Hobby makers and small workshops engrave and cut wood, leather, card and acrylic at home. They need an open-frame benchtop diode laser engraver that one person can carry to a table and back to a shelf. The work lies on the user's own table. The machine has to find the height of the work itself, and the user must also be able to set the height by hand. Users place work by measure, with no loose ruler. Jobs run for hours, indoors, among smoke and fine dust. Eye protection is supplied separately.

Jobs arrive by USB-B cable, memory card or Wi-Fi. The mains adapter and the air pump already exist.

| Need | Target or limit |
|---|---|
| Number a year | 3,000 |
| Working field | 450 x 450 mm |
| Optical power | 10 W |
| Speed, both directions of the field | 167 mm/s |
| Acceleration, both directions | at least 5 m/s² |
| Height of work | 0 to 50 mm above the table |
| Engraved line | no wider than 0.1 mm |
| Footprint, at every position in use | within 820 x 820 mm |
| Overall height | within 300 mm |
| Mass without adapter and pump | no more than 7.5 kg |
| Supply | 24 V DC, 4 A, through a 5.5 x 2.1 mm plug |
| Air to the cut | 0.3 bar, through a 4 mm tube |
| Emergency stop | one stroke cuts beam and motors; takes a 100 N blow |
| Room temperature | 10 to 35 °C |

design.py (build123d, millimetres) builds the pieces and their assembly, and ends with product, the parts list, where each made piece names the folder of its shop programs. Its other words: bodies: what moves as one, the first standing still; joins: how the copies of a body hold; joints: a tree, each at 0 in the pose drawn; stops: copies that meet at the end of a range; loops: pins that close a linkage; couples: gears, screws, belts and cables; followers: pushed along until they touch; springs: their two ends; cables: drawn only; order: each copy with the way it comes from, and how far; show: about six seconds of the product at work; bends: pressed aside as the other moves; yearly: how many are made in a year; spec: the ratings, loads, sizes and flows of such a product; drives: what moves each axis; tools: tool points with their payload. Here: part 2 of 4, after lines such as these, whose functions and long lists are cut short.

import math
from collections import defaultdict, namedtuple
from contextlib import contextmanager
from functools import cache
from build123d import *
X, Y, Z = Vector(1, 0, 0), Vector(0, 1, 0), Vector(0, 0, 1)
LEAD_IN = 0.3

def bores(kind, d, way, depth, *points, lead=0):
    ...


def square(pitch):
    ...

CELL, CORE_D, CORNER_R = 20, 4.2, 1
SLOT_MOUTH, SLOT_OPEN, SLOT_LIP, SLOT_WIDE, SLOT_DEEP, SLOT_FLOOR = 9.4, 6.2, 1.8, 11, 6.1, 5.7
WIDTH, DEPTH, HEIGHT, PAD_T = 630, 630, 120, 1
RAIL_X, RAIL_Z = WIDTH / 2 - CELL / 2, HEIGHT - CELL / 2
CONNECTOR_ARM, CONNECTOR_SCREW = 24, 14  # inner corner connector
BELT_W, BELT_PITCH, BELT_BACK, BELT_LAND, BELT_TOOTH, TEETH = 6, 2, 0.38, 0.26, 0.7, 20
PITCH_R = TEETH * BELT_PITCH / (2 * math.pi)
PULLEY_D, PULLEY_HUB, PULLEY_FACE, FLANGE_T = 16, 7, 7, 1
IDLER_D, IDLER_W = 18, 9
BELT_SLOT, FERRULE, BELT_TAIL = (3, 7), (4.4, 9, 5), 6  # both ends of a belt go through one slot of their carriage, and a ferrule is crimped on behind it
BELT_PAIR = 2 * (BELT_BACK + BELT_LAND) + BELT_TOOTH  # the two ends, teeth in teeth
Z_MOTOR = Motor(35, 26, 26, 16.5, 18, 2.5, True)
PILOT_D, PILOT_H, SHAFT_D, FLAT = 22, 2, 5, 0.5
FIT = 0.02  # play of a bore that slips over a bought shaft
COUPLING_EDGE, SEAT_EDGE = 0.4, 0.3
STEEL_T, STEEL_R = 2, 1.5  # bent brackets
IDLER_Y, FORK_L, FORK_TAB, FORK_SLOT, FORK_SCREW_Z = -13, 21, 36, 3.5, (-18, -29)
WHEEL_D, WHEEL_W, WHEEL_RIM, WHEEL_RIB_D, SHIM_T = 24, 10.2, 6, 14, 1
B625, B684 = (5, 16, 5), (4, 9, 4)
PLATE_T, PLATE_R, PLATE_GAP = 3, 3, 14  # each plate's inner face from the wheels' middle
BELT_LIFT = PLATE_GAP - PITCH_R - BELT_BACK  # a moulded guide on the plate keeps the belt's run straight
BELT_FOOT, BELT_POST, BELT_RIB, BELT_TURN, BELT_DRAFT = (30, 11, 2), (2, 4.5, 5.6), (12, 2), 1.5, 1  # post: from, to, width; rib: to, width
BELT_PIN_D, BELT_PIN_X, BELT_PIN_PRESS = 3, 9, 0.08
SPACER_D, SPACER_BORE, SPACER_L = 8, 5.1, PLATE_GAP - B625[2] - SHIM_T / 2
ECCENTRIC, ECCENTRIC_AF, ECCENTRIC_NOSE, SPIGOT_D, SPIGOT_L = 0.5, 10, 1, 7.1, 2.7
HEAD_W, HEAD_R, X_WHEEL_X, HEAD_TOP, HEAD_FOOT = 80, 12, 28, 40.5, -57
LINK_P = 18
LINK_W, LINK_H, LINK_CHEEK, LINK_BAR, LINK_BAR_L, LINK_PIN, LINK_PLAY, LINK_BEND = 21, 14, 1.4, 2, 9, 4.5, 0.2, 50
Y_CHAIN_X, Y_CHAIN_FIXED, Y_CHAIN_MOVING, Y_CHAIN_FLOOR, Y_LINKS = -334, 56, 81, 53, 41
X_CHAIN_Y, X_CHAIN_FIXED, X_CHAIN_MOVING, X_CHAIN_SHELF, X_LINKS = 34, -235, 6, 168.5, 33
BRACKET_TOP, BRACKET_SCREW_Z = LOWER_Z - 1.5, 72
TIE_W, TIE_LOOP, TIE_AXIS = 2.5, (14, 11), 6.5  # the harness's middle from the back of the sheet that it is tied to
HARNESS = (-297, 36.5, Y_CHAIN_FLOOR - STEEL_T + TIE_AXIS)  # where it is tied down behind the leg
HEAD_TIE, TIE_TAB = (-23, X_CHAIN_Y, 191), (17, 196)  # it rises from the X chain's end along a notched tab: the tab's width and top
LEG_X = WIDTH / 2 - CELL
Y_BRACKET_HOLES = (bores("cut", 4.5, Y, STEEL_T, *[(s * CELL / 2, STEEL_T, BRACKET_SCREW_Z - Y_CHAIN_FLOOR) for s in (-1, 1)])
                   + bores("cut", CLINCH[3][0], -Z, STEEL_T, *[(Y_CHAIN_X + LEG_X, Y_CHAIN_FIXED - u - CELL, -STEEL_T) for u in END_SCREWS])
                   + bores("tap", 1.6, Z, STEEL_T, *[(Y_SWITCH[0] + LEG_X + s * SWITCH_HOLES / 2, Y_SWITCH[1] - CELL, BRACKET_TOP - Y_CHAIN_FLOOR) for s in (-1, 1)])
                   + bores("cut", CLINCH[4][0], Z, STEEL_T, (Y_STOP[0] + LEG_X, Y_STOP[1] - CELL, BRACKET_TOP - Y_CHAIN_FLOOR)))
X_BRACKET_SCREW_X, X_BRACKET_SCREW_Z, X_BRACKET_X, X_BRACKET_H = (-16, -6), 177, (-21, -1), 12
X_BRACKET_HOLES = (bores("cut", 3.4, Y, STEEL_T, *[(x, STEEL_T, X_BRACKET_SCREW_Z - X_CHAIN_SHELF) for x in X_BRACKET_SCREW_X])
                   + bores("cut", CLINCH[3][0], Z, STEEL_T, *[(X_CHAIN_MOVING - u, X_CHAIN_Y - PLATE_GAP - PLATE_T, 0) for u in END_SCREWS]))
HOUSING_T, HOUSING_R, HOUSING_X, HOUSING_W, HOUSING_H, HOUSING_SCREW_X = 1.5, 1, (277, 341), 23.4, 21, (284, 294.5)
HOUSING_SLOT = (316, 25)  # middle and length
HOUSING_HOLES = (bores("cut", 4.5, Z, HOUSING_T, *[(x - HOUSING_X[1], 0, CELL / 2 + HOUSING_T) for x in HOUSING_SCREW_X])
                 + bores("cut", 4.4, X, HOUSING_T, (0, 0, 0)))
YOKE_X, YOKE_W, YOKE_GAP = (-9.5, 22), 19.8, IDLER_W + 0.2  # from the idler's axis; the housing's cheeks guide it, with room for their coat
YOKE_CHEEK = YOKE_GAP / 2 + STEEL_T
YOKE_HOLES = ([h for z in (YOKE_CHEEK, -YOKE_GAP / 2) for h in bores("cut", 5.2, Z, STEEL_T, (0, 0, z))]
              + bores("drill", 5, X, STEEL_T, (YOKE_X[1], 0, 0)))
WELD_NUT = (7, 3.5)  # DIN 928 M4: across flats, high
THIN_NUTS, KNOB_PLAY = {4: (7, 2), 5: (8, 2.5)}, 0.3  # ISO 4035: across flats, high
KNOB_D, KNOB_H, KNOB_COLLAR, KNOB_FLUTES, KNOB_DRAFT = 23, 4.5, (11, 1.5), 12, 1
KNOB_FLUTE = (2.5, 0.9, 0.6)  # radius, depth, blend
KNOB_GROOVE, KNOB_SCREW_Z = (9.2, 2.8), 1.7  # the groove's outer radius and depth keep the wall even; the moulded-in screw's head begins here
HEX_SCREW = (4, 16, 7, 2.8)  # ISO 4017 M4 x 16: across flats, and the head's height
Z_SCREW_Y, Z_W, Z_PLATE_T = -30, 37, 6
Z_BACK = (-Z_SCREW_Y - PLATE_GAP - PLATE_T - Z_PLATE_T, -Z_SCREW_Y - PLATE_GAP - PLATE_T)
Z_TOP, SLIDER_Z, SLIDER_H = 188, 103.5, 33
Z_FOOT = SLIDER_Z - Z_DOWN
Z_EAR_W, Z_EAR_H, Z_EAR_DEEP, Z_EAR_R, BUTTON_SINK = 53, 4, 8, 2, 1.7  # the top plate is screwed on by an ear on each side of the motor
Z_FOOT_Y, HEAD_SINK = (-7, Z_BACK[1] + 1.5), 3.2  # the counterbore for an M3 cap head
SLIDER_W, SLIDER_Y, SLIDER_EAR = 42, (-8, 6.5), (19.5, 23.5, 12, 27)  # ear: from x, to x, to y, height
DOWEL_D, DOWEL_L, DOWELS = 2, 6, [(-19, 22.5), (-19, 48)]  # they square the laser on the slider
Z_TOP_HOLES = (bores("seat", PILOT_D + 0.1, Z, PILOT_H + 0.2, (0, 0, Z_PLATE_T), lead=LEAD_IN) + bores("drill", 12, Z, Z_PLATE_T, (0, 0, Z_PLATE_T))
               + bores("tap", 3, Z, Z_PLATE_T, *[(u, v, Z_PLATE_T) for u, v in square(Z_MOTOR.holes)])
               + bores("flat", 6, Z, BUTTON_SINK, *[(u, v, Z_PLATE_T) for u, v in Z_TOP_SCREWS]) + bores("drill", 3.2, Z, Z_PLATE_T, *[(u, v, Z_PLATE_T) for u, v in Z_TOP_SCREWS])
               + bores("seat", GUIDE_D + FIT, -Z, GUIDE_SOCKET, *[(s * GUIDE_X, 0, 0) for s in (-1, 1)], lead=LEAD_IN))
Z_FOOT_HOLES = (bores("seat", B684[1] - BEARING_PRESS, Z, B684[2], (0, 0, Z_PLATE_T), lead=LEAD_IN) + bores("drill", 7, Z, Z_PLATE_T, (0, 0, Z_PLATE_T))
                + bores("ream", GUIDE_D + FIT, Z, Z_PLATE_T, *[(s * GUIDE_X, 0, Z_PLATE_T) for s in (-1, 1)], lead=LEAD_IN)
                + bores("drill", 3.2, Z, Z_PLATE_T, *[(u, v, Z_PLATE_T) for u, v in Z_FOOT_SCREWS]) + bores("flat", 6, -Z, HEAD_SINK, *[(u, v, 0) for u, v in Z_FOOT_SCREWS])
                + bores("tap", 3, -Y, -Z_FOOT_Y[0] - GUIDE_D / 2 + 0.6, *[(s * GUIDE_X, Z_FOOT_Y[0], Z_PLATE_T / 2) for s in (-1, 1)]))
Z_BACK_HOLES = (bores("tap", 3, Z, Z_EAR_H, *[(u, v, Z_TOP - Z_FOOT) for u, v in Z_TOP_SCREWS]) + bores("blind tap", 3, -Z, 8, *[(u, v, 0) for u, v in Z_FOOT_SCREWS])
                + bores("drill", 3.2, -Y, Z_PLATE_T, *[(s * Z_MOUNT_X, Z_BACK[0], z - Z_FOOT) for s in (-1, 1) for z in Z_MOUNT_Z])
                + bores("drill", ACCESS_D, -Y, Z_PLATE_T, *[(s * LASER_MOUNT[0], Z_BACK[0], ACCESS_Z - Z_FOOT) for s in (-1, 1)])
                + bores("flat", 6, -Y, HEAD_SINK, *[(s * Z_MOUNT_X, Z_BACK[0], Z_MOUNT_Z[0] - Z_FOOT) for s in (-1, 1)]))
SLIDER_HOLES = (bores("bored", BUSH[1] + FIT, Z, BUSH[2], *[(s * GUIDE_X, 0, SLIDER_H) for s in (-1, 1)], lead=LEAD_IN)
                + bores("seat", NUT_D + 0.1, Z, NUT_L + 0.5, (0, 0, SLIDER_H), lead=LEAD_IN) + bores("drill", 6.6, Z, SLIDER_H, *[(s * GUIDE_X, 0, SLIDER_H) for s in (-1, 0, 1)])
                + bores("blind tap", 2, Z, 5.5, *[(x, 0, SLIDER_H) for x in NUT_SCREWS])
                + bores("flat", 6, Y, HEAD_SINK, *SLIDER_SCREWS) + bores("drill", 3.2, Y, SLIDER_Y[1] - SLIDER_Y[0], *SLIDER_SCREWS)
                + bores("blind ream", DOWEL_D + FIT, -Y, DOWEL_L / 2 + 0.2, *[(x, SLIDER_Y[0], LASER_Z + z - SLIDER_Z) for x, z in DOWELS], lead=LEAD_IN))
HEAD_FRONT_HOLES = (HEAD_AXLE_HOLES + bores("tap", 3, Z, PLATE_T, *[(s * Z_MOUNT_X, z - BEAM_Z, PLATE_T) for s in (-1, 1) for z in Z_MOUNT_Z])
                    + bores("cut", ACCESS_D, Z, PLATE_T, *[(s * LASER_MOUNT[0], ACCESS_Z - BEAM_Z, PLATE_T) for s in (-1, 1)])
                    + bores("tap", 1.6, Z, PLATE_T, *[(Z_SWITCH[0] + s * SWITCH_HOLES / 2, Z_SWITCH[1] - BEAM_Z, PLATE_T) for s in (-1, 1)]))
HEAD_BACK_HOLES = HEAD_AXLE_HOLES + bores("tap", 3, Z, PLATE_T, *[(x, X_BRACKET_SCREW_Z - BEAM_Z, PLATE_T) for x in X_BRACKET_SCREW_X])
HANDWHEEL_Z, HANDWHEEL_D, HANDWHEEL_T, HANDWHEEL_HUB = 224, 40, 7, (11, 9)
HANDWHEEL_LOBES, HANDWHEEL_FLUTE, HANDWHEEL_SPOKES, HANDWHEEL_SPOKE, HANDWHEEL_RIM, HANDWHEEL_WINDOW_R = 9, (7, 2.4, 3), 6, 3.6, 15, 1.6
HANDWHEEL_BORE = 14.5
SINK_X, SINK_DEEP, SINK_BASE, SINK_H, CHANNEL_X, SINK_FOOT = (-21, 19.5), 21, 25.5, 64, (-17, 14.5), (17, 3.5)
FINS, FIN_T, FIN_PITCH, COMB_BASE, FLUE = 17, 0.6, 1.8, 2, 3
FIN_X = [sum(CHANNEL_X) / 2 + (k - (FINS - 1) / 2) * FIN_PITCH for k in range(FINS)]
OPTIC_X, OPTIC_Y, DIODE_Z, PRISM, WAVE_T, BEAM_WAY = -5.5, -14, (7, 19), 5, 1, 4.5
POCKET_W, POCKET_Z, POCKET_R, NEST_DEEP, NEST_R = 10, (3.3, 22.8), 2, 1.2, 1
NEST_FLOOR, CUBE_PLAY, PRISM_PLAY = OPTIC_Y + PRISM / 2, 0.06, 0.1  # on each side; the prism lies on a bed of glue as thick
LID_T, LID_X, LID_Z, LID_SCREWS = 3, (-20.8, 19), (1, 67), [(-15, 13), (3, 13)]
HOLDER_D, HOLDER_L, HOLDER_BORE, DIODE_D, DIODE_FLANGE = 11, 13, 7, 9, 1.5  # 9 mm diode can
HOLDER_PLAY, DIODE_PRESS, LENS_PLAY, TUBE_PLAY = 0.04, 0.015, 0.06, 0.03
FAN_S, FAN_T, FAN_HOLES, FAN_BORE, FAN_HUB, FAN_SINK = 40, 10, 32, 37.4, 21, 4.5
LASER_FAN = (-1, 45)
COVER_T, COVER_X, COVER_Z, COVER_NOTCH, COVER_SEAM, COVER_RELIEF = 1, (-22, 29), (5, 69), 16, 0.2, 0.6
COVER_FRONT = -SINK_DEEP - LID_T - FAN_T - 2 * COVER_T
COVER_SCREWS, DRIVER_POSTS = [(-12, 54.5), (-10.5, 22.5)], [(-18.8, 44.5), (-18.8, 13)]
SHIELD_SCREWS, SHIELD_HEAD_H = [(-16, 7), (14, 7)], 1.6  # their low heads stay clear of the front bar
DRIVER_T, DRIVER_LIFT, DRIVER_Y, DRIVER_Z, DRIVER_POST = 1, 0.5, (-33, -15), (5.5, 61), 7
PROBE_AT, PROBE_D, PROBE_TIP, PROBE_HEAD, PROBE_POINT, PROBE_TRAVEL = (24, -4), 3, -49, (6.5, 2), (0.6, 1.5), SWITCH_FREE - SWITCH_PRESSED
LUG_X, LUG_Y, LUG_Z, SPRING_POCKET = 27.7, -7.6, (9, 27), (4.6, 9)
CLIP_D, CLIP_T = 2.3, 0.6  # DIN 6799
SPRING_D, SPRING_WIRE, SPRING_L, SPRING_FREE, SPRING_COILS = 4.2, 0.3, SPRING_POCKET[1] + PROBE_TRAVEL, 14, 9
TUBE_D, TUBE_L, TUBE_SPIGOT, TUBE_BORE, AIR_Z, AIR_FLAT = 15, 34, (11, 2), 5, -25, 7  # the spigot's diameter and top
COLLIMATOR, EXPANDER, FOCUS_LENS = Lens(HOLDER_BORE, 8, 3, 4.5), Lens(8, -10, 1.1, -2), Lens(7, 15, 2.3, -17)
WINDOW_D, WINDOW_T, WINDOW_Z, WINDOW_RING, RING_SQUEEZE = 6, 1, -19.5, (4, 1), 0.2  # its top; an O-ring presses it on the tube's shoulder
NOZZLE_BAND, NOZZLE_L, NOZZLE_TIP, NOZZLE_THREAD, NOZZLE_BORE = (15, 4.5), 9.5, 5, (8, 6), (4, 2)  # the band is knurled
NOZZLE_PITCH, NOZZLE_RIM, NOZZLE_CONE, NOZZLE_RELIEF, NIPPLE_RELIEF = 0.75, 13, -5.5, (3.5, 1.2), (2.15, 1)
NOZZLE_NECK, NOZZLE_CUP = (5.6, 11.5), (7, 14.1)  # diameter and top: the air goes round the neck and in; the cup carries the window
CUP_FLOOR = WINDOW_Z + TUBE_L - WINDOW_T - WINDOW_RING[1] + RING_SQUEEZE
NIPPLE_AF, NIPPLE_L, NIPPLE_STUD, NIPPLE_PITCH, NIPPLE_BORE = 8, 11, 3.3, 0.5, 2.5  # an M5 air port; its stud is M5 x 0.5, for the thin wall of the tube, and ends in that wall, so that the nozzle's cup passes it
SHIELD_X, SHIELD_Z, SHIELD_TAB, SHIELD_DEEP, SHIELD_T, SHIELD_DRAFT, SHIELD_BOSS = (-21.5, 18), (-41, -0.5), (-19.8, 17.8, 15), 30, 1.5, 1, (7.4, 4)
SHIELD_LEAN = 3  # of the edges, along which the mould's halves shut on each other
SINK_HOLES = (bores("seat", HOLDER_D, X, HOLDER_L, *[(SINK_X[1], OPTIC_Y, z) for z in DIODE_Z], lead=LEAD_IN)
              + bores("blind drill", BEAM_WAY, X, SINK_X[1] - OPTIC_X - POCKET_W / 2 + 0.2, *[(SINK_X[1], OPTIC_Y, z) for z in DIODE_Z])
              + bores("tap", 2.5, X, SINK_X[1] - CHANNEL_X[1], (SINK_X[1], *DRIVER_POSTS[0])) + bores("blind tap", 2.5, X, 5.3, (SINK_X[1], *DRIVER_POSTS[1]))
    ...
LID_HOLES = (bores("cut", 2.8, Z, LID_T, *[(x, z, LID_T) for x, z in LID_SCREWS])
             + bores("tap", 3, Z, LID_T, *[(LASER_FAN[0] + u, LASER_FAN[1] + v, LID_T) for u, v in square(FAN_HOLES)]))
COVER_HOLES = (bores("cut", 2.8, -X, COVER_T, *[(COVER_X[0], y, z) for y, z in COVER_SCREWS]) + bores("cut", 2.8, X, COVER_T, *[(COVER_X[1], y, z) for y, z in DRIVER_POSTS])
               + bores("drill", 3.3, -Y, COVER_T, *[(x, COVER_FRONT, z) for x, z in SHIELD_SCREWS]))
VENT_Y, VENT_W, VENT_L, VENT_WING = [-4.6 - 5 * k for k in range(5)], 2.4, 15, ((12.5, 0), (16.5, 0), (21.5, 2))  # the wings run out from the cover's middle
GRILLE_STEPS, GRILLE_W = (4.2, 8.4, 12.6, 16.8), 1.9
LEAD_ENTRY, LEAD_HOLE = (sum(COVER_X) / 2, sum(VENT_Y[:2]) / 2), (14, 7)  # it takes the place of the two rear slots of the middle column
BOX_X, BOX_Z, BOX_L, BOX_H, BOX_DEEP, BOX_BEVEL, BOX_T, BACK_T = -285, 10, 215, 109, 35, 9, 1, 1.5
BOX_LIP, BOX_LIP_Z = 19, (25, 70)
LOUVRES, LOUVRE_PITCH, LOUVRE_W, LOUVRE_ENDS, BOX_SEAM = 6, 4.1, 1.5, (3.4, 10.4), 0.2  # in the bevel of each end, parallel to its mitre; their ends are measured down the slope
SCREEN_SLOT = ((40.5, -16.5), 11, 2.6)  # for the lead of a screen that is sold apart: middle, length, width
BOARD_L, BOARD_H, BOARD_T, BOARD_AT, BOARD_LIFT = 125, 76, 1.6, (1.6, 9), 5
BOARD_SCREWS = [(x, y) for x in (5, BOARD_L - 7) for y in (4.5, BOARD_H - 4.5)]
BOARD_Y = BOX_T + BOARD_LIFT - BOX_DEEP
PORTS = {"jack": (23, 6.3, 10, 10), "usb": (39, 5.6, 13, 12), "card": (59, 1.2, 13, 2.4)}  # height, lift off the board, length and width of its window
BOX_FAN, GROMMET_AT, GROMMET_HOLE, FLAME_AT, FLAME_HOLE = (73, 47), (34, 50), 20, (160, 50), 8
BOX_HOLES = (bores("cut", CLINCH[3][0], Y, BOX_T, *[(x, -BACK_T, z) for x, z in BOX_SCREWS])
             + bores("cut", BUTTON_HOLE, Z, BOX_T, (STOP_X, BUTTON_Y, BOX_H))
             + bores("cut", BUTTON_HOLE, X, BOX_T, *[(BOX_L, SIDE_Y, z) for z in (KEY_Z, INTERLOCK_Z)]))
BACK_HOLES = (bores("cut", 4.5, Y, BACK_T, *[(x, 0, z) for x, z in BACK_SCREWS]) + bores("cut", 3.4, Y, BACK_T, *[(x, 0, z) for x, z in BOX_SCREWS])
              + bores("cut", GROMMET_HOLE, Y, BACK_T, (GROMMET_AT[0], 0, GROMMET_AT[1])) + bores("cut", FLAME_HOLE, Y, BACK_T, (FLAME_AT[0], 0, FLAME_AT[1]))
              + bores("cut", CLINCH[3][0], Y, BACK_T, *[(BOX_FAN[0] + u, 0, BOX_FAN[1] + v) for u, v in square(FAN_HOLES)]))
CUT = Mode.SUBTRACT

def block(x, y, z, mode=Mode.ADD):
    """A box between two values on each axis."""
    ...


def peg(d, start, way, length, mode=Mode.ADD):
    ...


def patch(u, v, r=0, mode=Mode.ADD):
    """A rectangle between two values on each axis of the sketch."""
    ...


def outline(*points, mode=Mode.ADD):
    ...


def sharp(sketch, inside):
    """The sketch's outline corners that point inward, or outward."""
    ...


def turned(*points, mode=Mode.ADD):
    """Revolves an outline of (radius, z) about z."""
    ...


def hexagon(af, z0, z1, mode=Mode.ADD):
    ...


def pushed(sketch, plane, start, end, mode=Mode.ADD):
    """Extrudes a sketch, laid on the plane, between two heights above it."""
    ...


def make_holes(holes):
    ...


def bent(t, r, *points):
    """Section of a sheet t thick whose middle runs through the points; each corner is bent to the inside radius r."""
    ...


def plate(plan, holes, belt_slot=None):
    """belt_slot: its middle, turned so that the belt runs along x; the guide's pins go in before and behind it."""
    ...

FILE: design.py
def make_head_front_plate():
    with BuildSketch() as plan:
        patch((-HEAD_W / 2, HEAD_W / 2), (HEAD_FOOT, HEAD_TOP), HEAD_R)
    return plate(plan.sketch, HEAD_FRONT_HOLES)


def make_head_back_plate():
    with BuildSketch() as plan:
        patch((-HEAD_W / 2, HEAD_W / 2), (-HEAD_TOP, HEAD_TOP), HEAD_R)
        with Locations((0, HEAD_TOP + 16), (0, -HEAD_TOP - 16)):
            Circle(22, mode=CUT)
        fillet(sharp(plan, False), 8)
    return plate(plan.sketch, HEAD_BACK_HOLES, Pos(0, CELL / 2))


def make_belt_guide():
    """Two posts reach into the profile's slot; the belt's ends lie on their ribs and turn down between them."""
    near, far, wide = BELT_POST
    with BuildSketch() as foot:
        RectangleRounded(*BELT_FOOT[:2], 2)
        Rectangle(2 * near, BELT_SLOT[1], mode=CUT)
    with BuildSketch() as post:
        patch((near, far), (-wide / 2, wide / 2))
        patch((near, BELT_RIB[0]), (-BELT_RIB[1] / 2, BELT_RIB[1] / 2))
    with BuildPart() as part:
        extrude(post.sketch, BELT_LIFT, taper=BELT_DRAFT)
        fillet(part.edges().group_by(Axis.Z)[-1].sort_by(Axis.X)[0], BELT_TURN)
        mirror(about=Plane.YZ)
        extrude(foot.sketch, BELT_FOOT[2], taper=BELT_DRAFT)
        for s in (-1, 1):
            peg(BELT_PIN_D + BELT_PIN_PRESS, (s * BELT_PIN_X, 0, 0), -Z, PLATE_T - 0.2)
        chamfer(part.edges().group_by(Axis.Z)[0], 0.4)
    return part.part


def make_y_chain_bracket():
    """On the front left leg: the chain's fixed end below, the Y switch and stop above."""
    t, top, reach = STEEL_T, BRACKET_TOP - Y_CHAIN_FLOOR, Y_CHAIN_FIXED - CELL - 8
    with BuildPart() as part:
        pushed(bent(t, STEEL_R, (12, -t / 2), (t / 2, -t / 2), (t / 2, top - t / 2), (21, top - t / 2)), Plane.YZ, -CELL, CELL - 4)
        with BuildSketch() as wing:
            patch((Y_CHAIN_X + LEG_X - LINK_W / 2, 5), (9, reach), 2)
        pushed(wing.sketch, Plane.XY, -t, 0)
        with Locations(*[(HARNESS[0] + LEG_X, HARNESS[1] - CELL + s * (TIE_LOOP[0] + 1) / 2, -t / 2) for s in (-1, 1)]):
            Box(TIE_W + 1, t, t, mode=CUT)
        make_holes(Y_BRACKET_HOLES)
    return part.part


def make_x_chain_bracket():
    """The chain's moving end lies on its shelf, and the harness is tied to the tab beside it."""
    t, tab, middle = STEEL_T, HEAD_TIE[0] - TIE_AXIS + STEEL_T / 2, X_CHAIN_Y - PLATE_GAP - PLATE_T
    with BuildPart() as part:
        pushed(bent(t, STEEL_R, (t / 2, X_BRACKET_H), (t / 2, -t / 2), (middle + LINK_W / 2, -t / 2)), Plane.YZ, *X_BRACKET_X)
        fillet(part.edges().filter_by(Axis.Z).group_by(Axis.Y)[-1] + part.edges().filter_by(Axis.Y).group_by(Axis.Z)[-1], 2)
        pushed(bent(t, STEEL_R, (X_BRACKET_X[0], -t / 2), (tab, -t / 2), (tab, TIE_TAB[1] - X_CHAIN_SHELF)), Plane.XZ, -middle - TIE_TAB[0] / 2, -middle + TIE_TAB[0] / 2)
        fillet(part.edges().filter_by(Axis.X).group_by(Axis.Z)[-1], 2)
        with Locations(*[(tab, middle + s * (TIE_LOOP[0] + 1) / 2, HEAD_TIE[2] - X_CHAIN_SHELF) for s in (-1, 1)]):
            Box(t, t, TIE_W + 1, mode=CUT)
        make_holes(X_BRACKET_HOLES)
    return part.part


# ================================================================ X tensioner
def make_tensioner_housing():
    t, r, top, side, start = HOUSING_T, HOUSING_R, CELL / 2 + HOUSING_T / 2, (HOUSING_W - HOUSING_T) / 2, HOUSING_X[0] - HOUSING_X[1]
    foot, neck, middle = CELL / 2 + t - HOUSING_H, HOUSING_W / 2 - t - r - 1, HOUSING_SLOT[0] - HOUSING_X[1]
    with BuildPart() as part:
        pushed(bent(t, r, (-side, foot), (-side, top), (side, top), (side, foot)), Plane.YZ, start, -t - r - 1)
        pushed(bent(t, r, (-t - r - 1, top), (-t / 2, top), (-t / 2, foot)), Plane.XZ, -neck, neck)
        block((-t, 0), (-HOUSING_W / 2, HOUSING_W / 2), (foot, CELL / 2 - r - 1))
        for s in (-1, 1):  # the belt's pull draws the end wall onto the cheeks
            block((-t - r - 1, -t - 0.1), (s * (side - t / 2), s * (side + t / 2)), (foot, CELL / 2 - r - 1))
        with BuildSketch() as window:
            with Locations((middle, 0)):
                SlotOverall(HOUSING_SLOT[1], 8)
        pushed(window.sketch, Plane.XY, 0, HOUSING_H, CUT)
        with BuildSketch() as windows:
            with Locations((middle, 0)):
                SlotOverall(HOUSING_SLOT[1], 6.5)
            with Locations((start, 0.5)):
                SlotOverall(17, 3)
        pushed(windows.sketch, Plane.XZ, -HOUSING_W, HOUSING_W, CUT)
        make_holes(HOUSING_HOLES)
    return part.part


def make_tensioner_yoke():
    """A U round the idler; the knob's screw runs in a nut that is welded inside its bridge."""
    cheek, bridge = YOKE_CHEEK - STEEL_T / 2, YOKE_X[1] - STEEL_T / 2
    with BuildPart() as part:
        pushed(bent(STEEL_T, 1, (YOKE_X[0], cheek), (bridge, cheek), (bridge, -cheek), (YOKE_X[0], -cheek)), Plane.XZ, -YOKE_W / 2, YOKE_W / 2)
        fillet(part.edges().filter_by(Axis.Z).group_by(Axis.X)[0], 1)
        make_holes(YOKE_HOLES)
    return part.part


def fluted(d, count, flute):
    with BuildSketch() as plan:
        Circle(d / 2)
        with PolarLocations(d / 2 + flute[0] - flute[1], count):
            Circle(flute[0], mode=CUT)
        fillet(sharp(plan, False), flute[2])
    return plan.sketch


def make_tensioner_knob():
    """Moulded over the head of its screw; it parts at the face that looks at the housing."""
    (collar, lift), (outer, deep), lean = (KNOB_COLLAR[0] / 2, KNOB_COLLAR[1]), KNOB_GROOVE, math.tan(math.radians(3 * KNOB_DRAFT))
    with BuildPart() as part:
        with BuildSketch(Plane.XY.offset(lift)):
            add(fluted(KNOB_D, KNOB_FLUTES, KNOB_FLUTE), rotation=180 / KNOB_FLUTES)
        extrude(amount=KNOB_H, taper=KNOB_DRAFT)
        turned((0, 0), (collar, 0), (collar + lift * lean, lift), (0, lift))
        with BuildSketch(Plane.XZ) as groove:
            outline((collar + lift * lean, lift), (outer, lift), (outer - deep * lean, lift + deep), (collar + (lift + deep) * lean, lift + deep))
            fillet(groove.vertices().group_by(Axis.Y)[-1], 1)
        revolve(axis=Axis.Z, mode=CUT)
        add(Pos(0, 0, KNOB_SCREW_Z) * make_hex_screw(), mode=CUT)
    return part.part


# ================================================================ Z slide
def z_top_plan():
    with BuildSketch() as plan:
        Rectangle(Z_W, Z_MOTOR.side)
        with Locations((0, sum(Z_BACK) / 2)):
            Rectangle(Z_EAR_W, Z_EAR_DEEP)
        fillet(sharp(plan, False), 1)
        fillet(sharp(plan, True), Z_EAR_R)
    return plan.sketch


def make_z_top_plate():
    with BuildPart() as part:
        extrude(z_top_plan(), Z_PLATE_T)
        make_holes(Z_TOP_HOLES)
    return part.part


def z_foot_plan():
    with BuildSketch() as plan:
        patch((-Z_W / 2, Z_W / 2), Z_FOOT_Y, 1)
    return plan.sketch


def make_z_foot_plate():
    with BuildPart() as part:
        extrude(z_foot_plan(), Z_PLATE_T)
        make_holes(Z_FOOT_HOLES)
    return part.part


def make_z_back_plate():
    with BuildPart() as part:
        block((-Z_W / 2, Z_W / 2), Z_BACK, (0, Z_TOP - Z_FOOT))
        block((-Z_EAR_W / 2, Z_EAR_W / 2), Z_BACK, (Z_TOP - Z_FOOT - Z_EAR_H, Z_TOP - Z_FOOT))
        make_holes(Z_BACK_HOLES)
    return part.part


def slider_section():
    with BuildSketch() as section:
        patch((-SLIDER_W / 2, SLIDER_EAR[1]), SLIDER_Y)
        patch(SLIDER_EAR[:2], (0, SLIDER_EAR[2]))  # works the Z switch
        fillet(section.vertices(), 0.5)
    return section.sketch


def make_z_slider():
    with BuildPart() as part:
        extrude(slider_section(), SLIDER_H)
        block((SLIDER_EAR[0] - 1, SLIDER_W), (SLIDER_Y[1], SLIDER_W), (SLIDER_EAR[3], SLIDER_H), CUT)
        block((SLIDER_W / 2, SLIDER_W), (-SLIDER_W, SLIDER_W), (SLIDER_EAR[3], SLIDER_H), CUT)
        make_holes(SLIDER_HOLES)
    return part.part


HANDWHEEL_HOLES = bores("tap", 3, X, HANDWHEEL_HUB[0] / 2 - SHAFT_D / 4, (HANDWHEEL_HUB[0] / 2, 0, HANDWHEEL_HUB[1] / 2))


def handwheel_windows():
    with BuildSketch() as windows:
        Circle(HANDWHEEL_RIM)
        with PolarLocations(0, HANDWHEEL_SPOKES // 2, 0, 180):
            Rectangle(HANDWHEEL_D, HANDWHEEL_SPOKE, mode=CUT)
        fillet(windows.vertices(), HANDWHEEL_WINDOW_R)
    return windows.sketch


def make_handwheel():
    hub, lift = HANDWHEEL_HUB
    with BuildPart() as part:
        pushed(fluted(HANDWHEEL_D, HANDWHEEL_LOBES, HANDWHEEL_FLUTE), Plane.XY, lift, lift + HANDWHEEL_T)
        peg(hub, (0, 0, 0), Z, lift)
        pushed(handwheel_windows(), Plane.XY, lift, lift + HANDWHEEL_T, CUT)
        make_holes(bores("flat", SHAFT_D + FIT, -Z, HANDWHEEL_BORE, (0, 0, 0)) + HANDWHEEL_HOLES)
    return part.part


# ================================================================ laser module
def sink_section():
    with BuildSketch() as section:
        patch(SINK_X, (0, SINK_H))
        patch(CHANNEL_X, (SINK_BASE, SINK_H), mode=CUT)  # for the fin comb
        patch((SINK_X[1], LUG_X), LUG_Z)  # the probe's guide
        patch((OPTIC_X - SINK_FOOT[0] / 2, OPTIC_X + SINK_FOOT[0] / 2), (-SINK_FOOT[1], 0))  # takes the lens tube
        fillet(section.vertices(), 0.5)
    return section.sketch


def optics_pocket():
    with BuildSketch() as pocket:
        patch((OPTIC_X - POCKET_W / 2, OPTIC_X + POCKET_W / 2), POCKET_Z, POCKET_R)
    return pocket.sketch

# Each nest in the pocket's floor: half its width, its lower and upper end, and its floor. The cube and its wave plate share the first.
NESTS = [(PRISM / 2 + CUBE_PLAY, DIODE_Z[0] - PRISM / 2 - CUBE_PLAY, DIODE_Z[0] + PRISM / 2 + WAVE_T + CUBE_PLAY, NEST_FLOOR),
         (PRISM / 2 + PRISM_PLAY, DIODE_Z[1] - PRISM / 2 - PRISM_PLAY, DIODE_Z[1] + PRISM / 2 + PRISM_PLAY, NEST_FLOOR + PRISM_PLAY)]


def make_heat_sink():
    with BuildPart() as part:
        pushed(sink_section(), Plane.XZ, 0, SINK_DEEP)
        block((SINK_X[1], 2 * LUG_X), (-SINK_DEEP, LUG_Y), (0, SINK_H), CUT)
        pushed(optics_pocket(), Plane.XZ, NEST_DEEP - NEST_FLOOR, SINK_DEEP, CUT)
        for half, low, high, floor in NESTS:
            with BuildSketch() as nest:
                patch((OPTIC_X - half, OPTIC_X + half), (low, high))
                with Locations((OPTIC_X, low + NEST_R), (OPTIC_X, high - NEST_R)):  # the cutter runs on past the corners
                    SlotCenterToCenter(2 * half, 2 * NEST_R)
            pushed(nest.sketch, Plane.XZ, -floor, SINK_DEEP, CUT)
        make_holes(SINK_HOLES)
    return part.part


def make_fin_comb():
    depth, root = (-SINK_DEEP, -FLUE), SINK_BASE + COMB_BASE
    with BuildPart() as part:
        block((FIN_X[0] - FIN_T / 2, FIN_X[-1] + FIN_T / 2), depth, (SINK_BASE, root))
        with Locations(*[(x, sum(depth) / 2, (root + SINK_H) / 2) for x in FIN_X]):
            Box(FIN_T, SINK_DEEP - FLUE, SINK_H - root)
    return part.part


def make_optics_lid():
    """It shuts the optics in and carries the fan; its window lets the air spread behind the fan's hub."""
    with BuildSketch() as window:
        with Locations(LASER_FAN):
            Circle(FAN_BORE / 2)
        patch(CHANNEL_X, (SINK_BASE, SINK_H), mode=Mode.INTERSECT)
    with BuildPart() as part:
        with BuildSketch():
            patch(LID_X, LID_Z, 1.5)
            add(window.sketch, mode=CUT)
        extrude(amount=LID_T)
        make_holes(LID_HOLES)
    return part.part


def make_diode_holder():
    r, bore, seat = (HOLDER_D - HOLDER_PLAY) / 2, (HOLDER_BORE + LENS_PLAY) / 2, (DIODE_D - DIODE_PRESS) / 2
    with BuildPart() as part:
        turned((bore + LEAD_IN, 0), (r - 0.4, 0), (r, 0.4), (r, HOLDER_L), (seat + LEAD_IN, HOLDER_L), (seat, HOLDER_L - LEAD_IN), (seat, HOLDER_L - DIODE_FLANGE),
               (bore, HOLDER_L - DIODE_FLANGE), (bore, LEAD_IN))
    return part.part


TUBE_TAP = (7.25, 7)  # M8 x 0.75: core, and depth of the thread
TUBE_HOLES = bores("tap", 5, -X, AIR_FLAT - 2.5, (-AIR_FLAT, 0, AIR_Z))


def make_lens_tube():
    spigot, top, r, core = (TUBE_SPIGOT[0] - TUBE_PLAY) / 2, TUBE_SPIGOT[1], TUBE_D / 2, TUBE_TAP[0] / 2
    expander, lens, shoulder = (EXPANDER.d + LENS_PLAY) / 2, (FOCUS_LENS.d + LENS_PLAY) / 2, -SINK_FOOT[1]
    with BuildPart() as part:
        turned((expander + LEAD_IN, top), (spigot - 0.4, top), (spigot, top - 0.4), (spigot, shoulder), (r, shoulder), (r, 0.4 - TUBE_L), (r - 0.4, -TUBE_L),
               (core, -TUBE_L), (core, WINDOW_Z), (TUBE_BORE / 2, WINDOW_Z), (TUBE_BORE / 2, FOCUS_LENS.z), (lens, FOCUS_LENS.z), (lens, EXPANDER.z), (expander, EXPANDER.z), (expander, top - LEAD_IN))
        block((-r, -AIR_FLAT), (-r, r), (AIR_Z - 5, AIR_Z + 5), CUT)
        make_holes(TUBE_HOLES + bores("core tap", NOZZLE_THREAD[0], -Z, TUBE_TAP[1], (0, 0, -TUBE_L)))
    return part.part


NOZZLE_HOLES = bores("drill", NIPPLE_BORE, -X, NOZZLE_NECK[0], (-NOZZLE_NECK[0] / 2, 0, AIR_Z + TUBE_L))


def make_nozzle():
    """It unscrews by hand and brings the window out with it, to be wiped or changed."""
    (thread, length), (band, high), (neck, rise), (cup, top) = ((d / 2, z) for d, z in (NOZZLE_THREAD, NOZZLE_BAND, NOZZLE_NECK, NOZZLE_CUP))
    wide, tip, seat = NOZZLE_BORE[0] / 2, NOZZLE_BORE[1] / 2, WINDOW_D / 2 + 0.05
    with BuildPart() as part:
        turned((wide, CUP_FLOOR), (seat, CUP_FLOOR), (seat, top), (cup, top), (cup, rise), (neck, rise), (neck, length), (thread - 0.6, length), (thread, length - 0.6),
               (thread, NOZZLE_RELIEF[1]), NOZZLE_RELIEF, (NOZZLE_RELIEF[0], 0), (band, 0), (band, -high), (NOZZLE_RIM / 2, -high),
               (NOZZLE_TIP / 2, -NOZZLE_L), (tip, -NOZZLE_L), (tip, NOZZLE_CONE - (wide - tip) / math.tan(math.radians(59))), (wide, NOZZLE_CONE))  # M8 x 0.75
        make_holes(NOZZLE_HOLES)
    return part.part


NIPPLE_HOLES = bores("blind tap", 5, Z, 4.5, (0, 0, NIPPLE_L))


def make_air_nipple():
    root, relief = NIPPLE_RELIEF
    with BuildPart() as part:
        hexagon(NIPPLE_AF, 0, NIPPLE_L)
        turned((0, -NIPPLE_STUD), (2.2, -NIPPLE_STUD), (2.5, 0.3 - NIPPLE_STUD), (2.5, -relief), (root, -relief), (root, 0), (0, 0))
        Hole(NIPPLE_BORE / 2)
        make_holes(NIPPLE_HOLES)
    return part.part


PROBE_GROOVE = (LUG_Z[0] - PROBE_TRAVEL - CLIP_T - 0.05, LUG_Z[0] - PROBE_TRAVEL)


def make_probe_pin():
    r, head, top = PROBE_D / 2, PROBE_HEAD[0] / 2, LUG_Z[1] + PROBE_HEAD[1]
    with BuildPart() as part:
        turned((0, PROBE_TIP), (PROBE_POINT[0], PROBE_TIP), (r, PROBE_TIP + PROBE_POINT[1]), (r, PROBE_GROOVE[0]), (CLIP_D / 2, PROBE_GROOVE[0]), (CLIP_D / 2, PROBE_GROOVE[1]), (r, PROBE_GROOVE[1]),
               (r, LUG_Z[1]), (head, LUG_Z[1]), (head, top), (0, top))
    return part.part


def make_probe_spring():
    with BuildPart() as part:
        peg(SPRING_D, (0, 0, 0), Z, SPRING_L)
        Hole(SPRING_D / 2 - SPRING_WIRE)
    return part.part


def make_laser_cover():
    """Front and top are one bend of the full width; the sides fold in under the top and shut the corners."""
    t, front, top, middle = COVER_T, COVER_FRONT + COVER_T / 2, COVER_Z[1] - COVER_T / 2, sum(COVER_X) / 2
    left, right, knee = COVER_X[0] + t / 2, COVER_X[1] - t / 2, COVER_Z[1] - 2 * t
    with BuildPart() as part:
        pushed(bent(t, t, (left, 0), (left, front), (right, front), (right, 0)), Plane.XY, COVER_Z[0], knee - COVER_RELIEF)
        pushed(bent(t, t, (front, knee - COVER_RELIEF), (front, top), (0, top)), Plane.YZ, *COVER_X)
        for x, s in zip(COVER_X, (1, -1)):
            block((x, x + s * (2 * t + COVER_SEAM)), (COVER_FRONT, COVER_FRONT + 2 * t), (knee - COVER_RELIEF, knee), CUT)
            block((x, x + s * t), (COVER_FRONT + 2 * t + COVER_SEAM, 0), (knee - COVER_RELIEF, knee + t - COVER_SEAM))
        with BuildSketch() as ears:
            with Locations((SHIELD_SCREWS[0][0] + 0.5, SHIELD_SCREWS[0][1] - 0.5), (SHIELD_SCREWS[1][0] - 0.5, SHIELD_SCREWS[1][1] - 0.5)):
                Circle(4.4)
        pushed(ears.sketch, Plane.XZ, -COVER_FRONT - t, -COVER_FRONT)
        with BuildSketch() as grille:
            patch((SHIELD_SCREWS[0][0] + 5, SHIELD_SCREWS[1][0] - 5), (0, COVER_NOTCH), 1.5)
            for side in (0, 90, 180, 270):  # four fans of bowed slots
                for step in GRILLE_STEPS:
                    reach = step - 2.4
                    with BuildLine(mode=Mode.PRIVATE):
                        arc = ThreePointArc((-reach, step + reach / 9), (0, step), (reach, step + reach / 9))
                    with Locations(Location((middle, LASER_FAN[1], 0), side)):
                        SlotArc(arc, GRILLE_W)
        pushed(grille.sketch, Plane.XZ, -COVER_FRONT - t, -COVER_FRONT, CUT)
        with BuildSketch() as vents:
            with Locations(*[(middle, y) for y in VENT_Y[2:]]):
                SlotOverall(VENT_L, VENT_W)
            with Locations(LEAD_ENTRY):
                SlotOverall(*LEAD_HOLE)
            for y in VENT_Y:
                for s in (-1, 1):
                    with BuildLine(mode=Mode.PRIVATE) as path:
                        FilletPolyline(*[(middle + s * u, y + v) for u, v in VENT_WING], radius=3)
                    SlotArc(path.wire(), VENT_W)
        pushed(vents.sketch, Plane.XY, COVER_Z[1] - t, COVER_Z[1], CUT)
        make_holes(COVER_HOLES)
    return part.part


def shield_body(x, z, y, lean):
    """A block from the shield's front toward its open back; lean: its sides' and its ends' draft outward."""
    grow = [(y[1] - y[0]) * math.tan(math.radians(a)) for a in lean]
    with BuildPart() as body:
        for at, k in ((y[0], 0), (y[1], 1)):
            with BuildSketch(Plane.XZ.offset(-at)):
                patch((x[0] - k * grow[0], x[1] + k * grow[0]), (z[0] - k * grow[1], z[1] + k * grow[1]))
        loft(ruled=True)
    return body.part


def insert_holes():
    """Tapered, for M3 heat-set inserts."""
    with BuildPart() as holes:
        with Locations(*[Plane((x, 0, z), z_dir=Y) for x, z in SHIELD_SCREWS]):
            Cone(2, 1.945, SHIELD_T + SHIELD_BOSS[1], align=(Align.CENTER, Align.CENTER, Align.MIN))
    return holes.part


def shield_slot(reach):
    """In the left wall, open to the top and the back: the shield pulls down past the air nipple."""
    slot = shield_body((SHIELD_X[0] - reach, 0), (AIR_Z - 5.3, SHIELD_TAB[2]), (OPTIC_Y - COVER_FRONT - COVER_T - 5.5, SHIELD_DEEP), (0, SHIELD_LEAN))
    return slot.fillet(SHIELD_T, slot.edges().filter_by(Axis.X).group_by(Axis.Y)[0].sort_by(Axis.Z)[:1])


def make_beam_shield():
    t, d = SHIELD_T, SHIELD_DRAFT
    with BuildPart() as part:
        add(shield_body(SHIELD_X, SHIELD_Z, (0, SHIELD_DEEP), (d, -SHIELD_LEAN)))
        add(shield_body((SHIELD_X[0] + t, SHIELD_X[1] - t), (SHIELD_Z[0] - 1, SHIELD_Z[1] + 1), (t, SHIELD_DEEP), (d, 0)), mode=CUT)
        fillet(part.edges().filter_by_position(Axis.Y, t - 0.01, t + 0.01).sort_by(SortBy.LENGTH)[-2:], t / 3)
        add(shield_slot(2), mode=CUT)
        block(SHIELD_TAB[:2], (0, t), (SHIELD_Z[1] - 1, SHIELD_TAB[2]))
        for x, z in SHIELD_SCREWS:
            with Locations(Plane((x, t, z), z_dir=Y)):
                Cone(SHIELD_BOSS[0] / 2, SHIELD_BOSS[0] / 2 - 0.1, SHIELD_BOSS[1], align=(Align.CENTER, Align.CENTER, Align.MIN))
        add(insert_holes(), mode=CUT)
    return part.part


DRIVER_SCREWS = [(y - DRIVER_Y[0], z - DRIVER_Z[0]) for y, z in DRIVER_POSTS]
DRIVER_SIZE = (DRIVER_Y[1] - DRIVER_Y[0], DRIVER_Z[1] - DRIVER_Z[0])


def board(size, t, screws, hole):
    with BuildPart() as part:
        with BuildSketch():
            patch((0, size[0]), (0, size[1]))
            with Locations(*screws):
                Circle(hole / 2, mode=CUT)
        extrude(amount=t)
    return part.part


def make_laser_driver_board():
    return board(DRIVER_SIZE, DRIVER_T, DRIVER_SCREWS, 2.7)


# ================================================================ control box
def make_main_board():
    return board((BOARD_L, BOARD_H), BOARD_T, BOARD_SCREWS, 3.2)


def make_box_cover():
    """The top is bevelled to the front and to both ends; the three bevels meet in mitres."""
    t, h, steep = BOX_T, BOX_T / 2, math.sqrt(2)
    front, top, rear, knee = h - BOX_DEEP, BOX_H - h, -BACK_T, BOX_BEVEL - h * (2 - steep)
    ridge, eaves, slope = BOX_BEVEL - BOX_DEEP, BOX_H - BOX_BEVEL, BOX_BEVEL * steep
    zone, inset = 2 * t * math.tan(math.pi / 8), (t + BOX_SEAM) / steep  # a bevel's bend reaches this far from its edge; its inner face keeps clear of the mitre
    with BuildPart() as part:
        pushed(bent(t, t, (rear, h), (front, h), (front, top - knee), (front + knee, top), (rear, top)), Plane.YZ, t + BOX_SEAM, BOX_L - t - BOX_SEAM)
        with BuildSketch() as end_wall:
            patch((front + 2.5 * t, rear - 3 * t), (0, eaves - t))
            for z in ((0, BOX_LIP_Z[0] - t), (BOX_LIP_Z[1] + t, eaves - t)):
                patch((rear - 3 * t, rear), z)
        for x, s in ((0, 1), (BOX_L, -1)):
            peak = Vector(x + s * BOX_BEVEL, ridge, BOX_H)  # of the mitre; on both bevels, x runs down the slope from here
            front_bevel, end_bevel = Plane(peak, x_dir=(0, -1, -1), z_dir=(0, -1, 1)), Plane(peak, x_dir=(-s, 0, -1), z_dir=(-s, 0, 1))
            with BuildSketch() as mitre:
                outline(*[(u, s * v) for u, v in ((-t, zone), (zone, zone), (zone, inset - zone / steep), ((BOX_BEVEL + inset - 2 * t) * steep, 2 * t - BOX_BEVEL),
                                                  (slope + 2 * t, 2 * t - BOX_BEVEL), (slope + 2 * t, -BOX_BEVEL), (-t, -BOX_BEVEL))])
            pushed(mitre.sketch, front_bevel, -3 * t, t, CUT)
            block((x, peak.X + s * zone), (ridge, 0), (eaves, BOX_H), CUT)
            pushed(bent(t, t, (peak.X + s * 2 * t, top), (x + s * (h + knee), top), (x + s * (h + knee - t), top - t)), Plane.XZ, -rear, -ridge - zone - h)
            with BuildSketch() as flap:
                outline(*[(u, -s * v) for u, v in ((zone, rear - ridge), (slope, rear - ridge), (slope, inset - BOX_BEVEL), (zone, inset - zone / steep))])
                for k in range(LOUVRES):
                    ends = [Vector(u, -s * (rear - ridge - k * LOUVRE_PITCH - u / steep)) for u in LOUVRE_ENDS]
                    SlotCenterPoint((ends[0] + ends[1]) / 2, ends[1], LOUVRE_W, mode=CUT)
            pushed(flap.sketch, end_bevel, -t, 0)
            block((x, x + s * 2 * t), (-BOX_DEEP, front + h), (2 * t, eaves), CUT)
            pushed(bent(t, t, (x + s * 2.5 * t, front), (x + s * h, front), (x + s * h, front + 2.5 * t)), Plane.XY, 3 * t, eaves - zone - t)
            pushed(end_wall.sketch, Plane.YZ, x, x + s * t)
            pushed(bent(t, t, (x + s * h, rear - 3 * t), (x + s * h, rear - h), (x + s * BOX_LIP, rear - h)), Plane.XY, *BOX_LIP_Z)
        with BuildSketch() as ports:
            for z, lift, length, width in PORTS.values():
                with Locations((BOARD_Y + BOARD_T + lift, z)):
                    RectangleRounded(width, length, 0.5)
        pushed(ports.sketch, Plane.YZ, 0, t, CUT)
        with BuildSketch() as screen_slot:
            with Locations(SCREEN_SLOT[0]):
                RectangleRounded(SCREEN_SLOT[2], SCREEN_SLOT[1], 0.5)
        pushed(screen_slot.sketch, Plane.XY, BOX_H - t, BOX_H, CUT)
        with BuildSketch() as outlets:
            with Locations((BOX_L / 2, -BOX_DEEP / 2)):
                with GridLocations(8, 1, 16, 1):
                    SlotOverall(18, 3, rotation=90)
        pushed(outlets.sketch, Plane.XY, 0, t, CUT)
        make_holes(BOX_HOLES)
    return part.part


def make_box_back_plate():
    with BuildPart() as part:
        with BuildSketch() as plan:
            patch((0, BOX_L), (0, BOX_H), 1)
            patch((-WIDTH / 2 - BOX_X, 10), (PAD_T + 2 - BOX_Z, RAIL_Z - FORK_TAB - 0.5 - BOX_Z), 1)
            patch((CELL / 2 + 0.5 - RAIL_X - BOX_X, 10), (0, BOX_H), 1)
            for start in (10, 130, 250):  # fan grille
                for r in (11.5, 16.5):
                    with BuildLine(mode=Mode.PRIVATE):
                        arc = CenterArc(BOX_FAN, r, start + 5, 90)
                    SlotArc(arc, 3.2, mode=CUT)
        pushed(plan.sketch, Plane.XZ, 0, BACK_T)
        make_holes(BACK_HOLES)
    return part.part


# ================================================================ bought parts
BUTTON_HEADS = {2.5: (4.7, 1.3, 1.5), 3: (5.7, 1.65, 2), 4: (7.6, 2.2, 2.5), 5: (9.5, 2.75, 3)}  # ISO 7380: across, high, key
CAP_HEADS = {1.6: (3, 1.5), 2: (3.8, 1.5), 3: (5.5, 2.5), 4: (7, 3), 5: (8.5, 4)}  # ISO 4762: across, key


def shank(d, length):
    turned((0, 0), (d / 2, 0), (d / 2, 0.12 * d - length), (0.38 * d, -length), (0, -length))


def make_button_screw(d, length):
    across, high, key = BUTTON_HEADS[d]
    with BuildPart() as part:
        with BuildSketch(Plane.XZ):
            with BuildLine():
                Polyline((0.22 * across, high), (0, high), (0, 0), (across / 2, 0), (across / 2, 0.15 * high))
                ThreePointArc((across / 2, 0.15 * high), (0.38 * across, 0.68 * high), (0.22 * across, high))
            make_face()
        revolve(axis=Axis.Z)
        shank(d, length)
        hexagon(key, 0.35 * high, high, CUT)
    return part.part


def make_cap_screw(d, length):
    across, key = CAP_HEADS[d]
    with BuildPart() as part:
        turned((0, 0), (across / 2, 0), (across / 2, 0.9 * d), (0.45 * across, d), (0, d))
        shank(d, length)
        hexagon(key, 0.45 * d, d, CUT)
    return part.part


def make_set_screw(d, length):
    with BuildPart() as part:
        shank(d, length)
        hexagon(d / 2, -0.4 * length, 0, CUT)
    return part.part


@cache
def make_hex_screw():
    d, length, across, high = HEX_SCREW
    with BuildPart() as part:
        hexagon(across, 0, high)
        shank(d, length)
    return part.part


def make_thin_nut(d):
    across, high = THIN_NUTS[d]
    with BuildPart() as part:
        hexagon(across, 0, high)
        Hole(d / 2)
    return part.part


def make_weld_nut():
    with BuildPart() as part:
        with BuildSketch():
            Rectangle(WELD_NUT[0], WELD_NUT[0])
            Circle(HEX_SCREW[0] / 2, mode=CUT)
        extrude(amount=WELD_NUT[1])
    return part.part


def make_shield_screw():
    with BuildPart() as part:
        turned((0, 0), (3.6, 0), (3.6, SHIELD_HEAD_H - 0.4), (3.1, SHIELD_HEAD_H), (0, SHIELD_HEAD_H))
        shank(3, 5)
        hexagon(2, 0.5, SHIELD_HEAD_H, CUT)
    return part.part


def ring(d, bore, length):
    with BuildPart() as part:
        peg(d, (0, 0, 0), Z, length)
        Hole(bore / 2)
    return part.part


def make_lock_nut():
    with BuildPart() as part:
        hexagon(8, 0, 3.6)
        turned((0, 3.6), (3.9, 3.6), (3.9, 4.5), (3.3, 5), (0, 5))
        Hole(2.5)
    return part.part


def make_flange_nut():
    """DIN 6923 M5; it bridges the hole of an eccentric spacer's spigot."""
    # the teeth under the flange are left out
    with BuildPart() as part:
        hexagon(8, 0, 5)
        turned((0, 0), (5.9, 0), (5.9, 1), (4, 1.8), (0, 1.8))
        Hole(2.5)
    return part.part


def make_hammer_nut(d):
    """Turned and tight: its shoulders lie on z = 0, under the lips of a slot that runs along x."""
    with BuildPart() as part:
        turned((0, 1.3), (2.9, 1.3), (2.9, 0), (5, 0), (5, -2.1), (4, -3.1), (0, -3.1))
        Box(5.8, 12, 12, mode=Mode.INTERSECT)
        Hole(d / 2)
        if d == 4:  # its spring stands on the slot's floor, and keeps it in place in an upright slot
            turned((2.3, -3.1), (2.7, -3.1), (2.7, SLOT_LIP - SLOT_DEEP), (2.3, SLOT_LIP - SLOT_DEEP))
    return part.part


def make_v_wheel():
    r, w, rim, seat, rib = WHEEL_D / 2, WHEEL_W / 2, WHEEL_RIM / 2, B625[1] / 2, SHIM_T / 2
    half = [(WHEEL_RIB_D / 2, rib), (seat, rib), (seat, w - SEAT_EDGE), (seat + SEAT_EDGE, w), (r - w + rim, w), (r, rim)]
    with BuildPart() as part:
        turned(*half, *[(a, -b) for a, b in half[::-1]])
    return part.part


def make_wheel_core():
    """The wheel's two 625 bearings and the shim between them."""
    inner, shield, gap, end = inner_d(B625) / 2, B625[1] / 2 - 0.03, SHIM_T / 2 + 0.03, SHIM_T / 2 + B625[2]
    half = [(inner, gap), (shield, gap), (shield, end - 0.3), (inner, end - 0.3), (inner, end), (B625[0] / 2, end)]
    with BuildPart() as part:
        turned(*half, *[(a, -b) for a, b in half[::-1]])
    return part.part


def make_wheel_spacer():
    with BuildPart() as part:
        peg(SPACER_D, (0, 0, 0), Z, SPACER_L)
        chamfer(part.edges().filter_by(GeomType.CIRCLE), SEAT_EDGE)
        Hole(SPACER_BORE / 2)
    return part.part


def make_eccentric_spacer():
    with BuildPart() as part:
        peg(SPACER_D, (0, 0, 0), Z, ECCENTRIC_NOSE)
        hexagon(ECCENTRIC_AF, ECCENTRIC_NOSE, SPACER_L)
        peg(SPIGOT_D, (ECCENTRIC, 0, SPACER_L), Z, SPIGOT_L)
        Hole(SPACER_BORE / 2)
    return part.part


def make_dowel():
    with BuildPart() as part:
        peg(DOWEL_D, (0, 0, 0), Z, DOWEL_L)
        chamfer(part.edges().filter_by(GeomType.CIRCLE), 0.2)
    return part.part


def make_corner_connector():
    """The inner corner is the origin; one arm lies in the slot above, along x, the other in the slot behind, down z."""
    with BuildPart() as part:
        block((-5, CONNECTOR_ARM), (-2.9, 2.9), (0.3, 5))
        block((-5, -0.3), (-2.9, 2.9), (-CONNECTOR_ARM, 1))
        block((-5, CONNECTOR_ARM), (-4.8, 4.8), (SLOT_LIP, 3.9))
        block((-3.9, -SLOT_LIP), (-4.8, 4.8), (-CONNECTOR_ARM, -0.5))
        make_holes(bores("tap", 4, -Z, 6, (CONNECTOR_SCREW, 0, 0)) + bores("tap", 4, X, 6, (0, 0, -CONNECTOR_SCREW)))
    return part.part


def inner_d(size):
    return size[0] + 0.32 * (size[1] - size[0])


def make_inner_ring(size):
    return ring(inner_d(size), size[0], size[2])


def make_outer_ring(size, flange=0):
    bore, r, w = inner_d(size) / 2 + 0.03, size[1] / 2, size[2]
    shield = r - 0.11 * (size[1] - size[0])
    with BuildPart() as part:
        turned((bore, 0.3), (shield, 0.3), (shield, 0), (r, 0), (r, w), (shield, w), (shield, w - 0.3), (bore, w - 0.3))
        if flange:
            turned((r, w - 1), (flange / 2, w - 1), (flange / 2, w), (r, w))
    return part.part


def socket_z(m):
    return 4.5 - m.length


def make_stepper(m):
    """The flange lies on z = 0 and the body below; the socket for the lead is at -y."""
    cap = 0.2 * m.length
    with BuildPart() as part:
        for z, corner in (((-cap, 0), m.corner), ((cap - m.length, -cap), m.corner + 2), ((-m.length, cap - m.length), m.corner)):
            with BuildSketch() as section:
                Rectangle(m.side, m.side)
                chamfer(section.vertices(), corner)
            pushed(section.sketch, Plane.XY, *z)
        peg(PILOT_D, (0, 0, 0), Z, PILOT_H)
        block((-8, 8), (-m.side / 2 - 4, 0), (socket_z(m) - 3.5, socket_z(m) + 3.5))
        block((-6.9, 6.9), (-m.side / 2 - 4, -m.side / 2), (socket_z(m) - 2.25, socket_z(m) + 2.25), CUT)
        Hole(SHAFT_D / 2 + 0.05)
        peg(9, (0, 0, -m.length), Z, 1, CUT)
        for u, v in square(m.holes):
            peg(3.2 if m.through else 3, (u, v, 0), -Z, m.length if m.through else 4.5, CUT)
            peg(6, (u, v, -m.length), Z, 1.5, CUT)
    return part.part


def make_stepper_shaft(m):
    low = -m.length - m.rear
    with BuildPart() as part:
        peg(SHAFT_D, (0, 0, low), Z, m.front - low)
        chamfer(part.edges().filter_by(GeomType.CIRCLE), 0.3)
        for flat in [(5, m.front)] + [(low, -m.length - 4)] * bool(m.rear):
            block((SHAFT_D / 2 - FLAT, SHAFT_D), (-SHAFT_D, SHAFT_D), flat, CUT)
    return part.part


def make_motor_plug():
    with BuildPart() as part:
        block((-6.93, 6.93), (-7, 0), (-2.25, 2.25))  # a friction lock
        block((-7.4, 7.4), (-7, -6), (-2.25, 2.25))
    return part.part


def toothed(z0):
    """The 20 GT2 grooves of a pulley's face."""
    r = PITCH_R - BELT_LAND
    with BuildSketch() as section:
        Circle(r)
        with PolarLocations(r, TEETH):
            outline((0.2, 0.75), (-0.76, 0.38), (-0.76, -0.38), (0.2, -0.75), mode=CUT)
    pushed(section.sketch, Plane.XY, z0, z0 + PULLEY_FACE)


def make_pulley(bore):
    with BuildPart() as part:
        turned((0, 0), (PULLEY_D / 2 - 0.5, 0), (PULLEY_D / 2 - 0.5, PULLEY_HUB), (PULLEY_D / 2, PULLEY_HUB), (PULLEY_D / 2, PULLEY_HUB + FLANGE_T), (0, PULLEY_HUB + FLANGE_T))
        toothed(PULLEY_HUB + FLANGE_T)
        peg(PULLEY_D, (0, 0, PULLEY_HUB + FLANGE_T + PULLEY_FACE), Z, FLANGE_T)
        Hole(bore / 2)
        for way in (X, Y):
            peg(3, (0, 0, PULLEY_HUB / 2), way, PULLEY_D, CUT)
    return part.part


def make_idler():
    with BuildPart() as part:
        toothed(-PULLEY_FACE / 2)
        for s in (-1, 1):
            peg(IDLER_D, (0, 0, s * PULLEY_FACE / 2), s * Z, 0.7)
        Hole(3.8)
        peg(9, (0, 0, -3), Z, 6, CUT)
    return part.part


def make_idler_core():
    with BuildPart() as part:
        peg(7.5, (0, 0, -IDLER_W / 2), Z, IDLER_W)
        peg(8.9, (0, 0, -2.95), Z, 5.9)
        Hole(2.5)
    return part.part


def make_belt(centres):
    """A belt round pulleys at x = 0 and x = centres."""
    # an open length, drawn as a closed loop; its two ends, which move with the carriage, are drawn apart from it
    half_turn = math.pi * PITCH_R

    def point(s, h):
        """s along the pitch line, h out from it."""
        r = PITCH_R + h
        if s <= centres:
            return s, -r
        if (s := s - centres) <= half_turn:
            return centres + r * math.sin(s / PITCH_R), -r * math.cos(s / PITCH_R)
        if (s := s - half_turn) <= centres:
            return centres - s, r
        return -r * math.sin((s - centres) / PITCH_R), r * math.cos((s - centres) / PITCH_R)

    length = round(2 * (centres + half_turn))
    tooth = [(-0.6, -BELT_LAND), (-0.3, -BELT_LAND - BELT_TOOTH), (0.3, -BELT_LAND - BELT_TOOTH), (0.6, -BELT_LAND)]
    inside = Wire.make_polygon([point(s + u, h) for s in range(BELT_PITCH, length, BELT_PITCH) for u, h in tooth])
    with BuildSketch() as back:
        with Locations((centres / 2, 0)):
            SlotCenterToCenter(centres, 2 * (PITCH_R + BELT_BACK))
    with BuildPart() as part:
        extrude(Face(back.wire(), [inside]).moved(Location((0, 0, -BELT_W / 2))), BELT_W, dir=Z, clean=False)
    return part.part


def make_belt_ends():
    """They turn down between the guide's posts and go through the plate, teeth in teeth; z = 0 is the plate's inner face."""
    gap, thick = BELT_POST[0], BELT_PAIR / 2
    half = [(gap - thick, BELT_LIFT), (gap + BELT_TURN - 0.3, BELT_LIFT), (gap + BELT_TURN - 0.3, BELT_LIFT - BELT_TURN), (gap, BELT_LIFT - BELT_TURN), (thick, 0), (thick, -PLATE_T - BELT_TAIL)]
    with BuildPart() as part:
        with BuildSketch(Plane.XZ):
            outline((0, 0), *half, *[(-u, v) for u, v in half[::-1]])
            with Locations(*[(s * (gap + BELT_TURN + 0.1), BELT_LIFT - BELT_TURN) for s in (-1, 1)]):
                Circle(BELT_TURN, mode=CUT)
        extrude(amount=BELT_W / 2, both=True)
    return part.part


def make_belt_ferrule():
    """As crimped."""
    with BuildPart() as part:
        with BuildSketch():
            RectangleRounded(*FERRULE[:2], 1)
            Rectangle(BELT_PAIR, BELT_W, mode=CUT)
        extrude(amount=FERRULE[2])
    return part.part


LINK_OUTER = (LINK_W / 2 - LINK_CHEEK, LINK_W / 2)
LINK_INNER = (LINK_OUTER[0] - LINK_PLAY - LINK_CHEEK, LINK_OUTER[0] - LINK_PLAY)


def chain_cheeks(web, eye=None, pin=None):
    """Both sides of a link: the web, an outer cheek with its eye, an inner cheek with its pin."""
    r = LINK_H / 2
    for at, (near, far) in ((eye, LINK_OUTER), (pin, LINK_INNER)):
        if at is not None:
            with BuildSketch() as cheek:
                add(web)
                with Locations((at, 0)):
                    Circle(r + LINK_PLAY, mode=CUT)
                add(web & Pos(at, 0) * Circle(r + 1, mode=Mode.PRIVATE))
                with Locations((at, 0)):
                    Circle(r)
                    if at == eye:
                        Circle(LINK_PIN / 2 + 0.1, mode=CUT)
                if None not in (eye, pin):
                    with Locations((eye + pin - at, 0)):
                        Circle(r + LINK_PLAY, mode=CUT)
            for s in (-1, 1):
                pushed(cheek.sketch, Plane.XZ, s * near, s * far)
    with BuildSketch() as middle:
        add(web)
        with Locations(*[(at, 0) for at in (eye, pin) if at is not None]):
            Circle(r + LINK_PLAY, mode=CUT)
    for s in (-1, 1):
        pushed(middle.sketch, Plane.XZ, s * LINK_INNER[0], s * LINK_OUTER[1])
        if pin is not None:
            peg(LINK_PIN, (pin, s * LINK_INNER[1], 0), s * Y, LINK_OUTER[1] - LINK_INNER[1] - 0.3)

def make_chain_link():
    """Pins at the origin, eyes one pitch along x; it bends toward +z only."""
    r = LINK_H / 2
    relief = r * math.tan(math.radians(LINK_BEND / 2 + 1))
    with BuildSketch() as web:
        outline((0, 0), (0.3, -r), (LINK_P - 0.3, -r), (LINK_P, 0), (LINK_P - relief, r), (relief, r))
    with BuildPart() as part:
        chain_cheeks(web.sketch, eye=LINK_P, pin=0)
        for z in ((-r, LINK_BAR - r), (r - LINK_BAR, r)):
            block(((LINK_P - LINK_BAR_L) / 2, (LINK_P + LINK_BAR_L) / 2), (-LINK_INNER[0], LINK_INNER[0]), z)
    return part.part
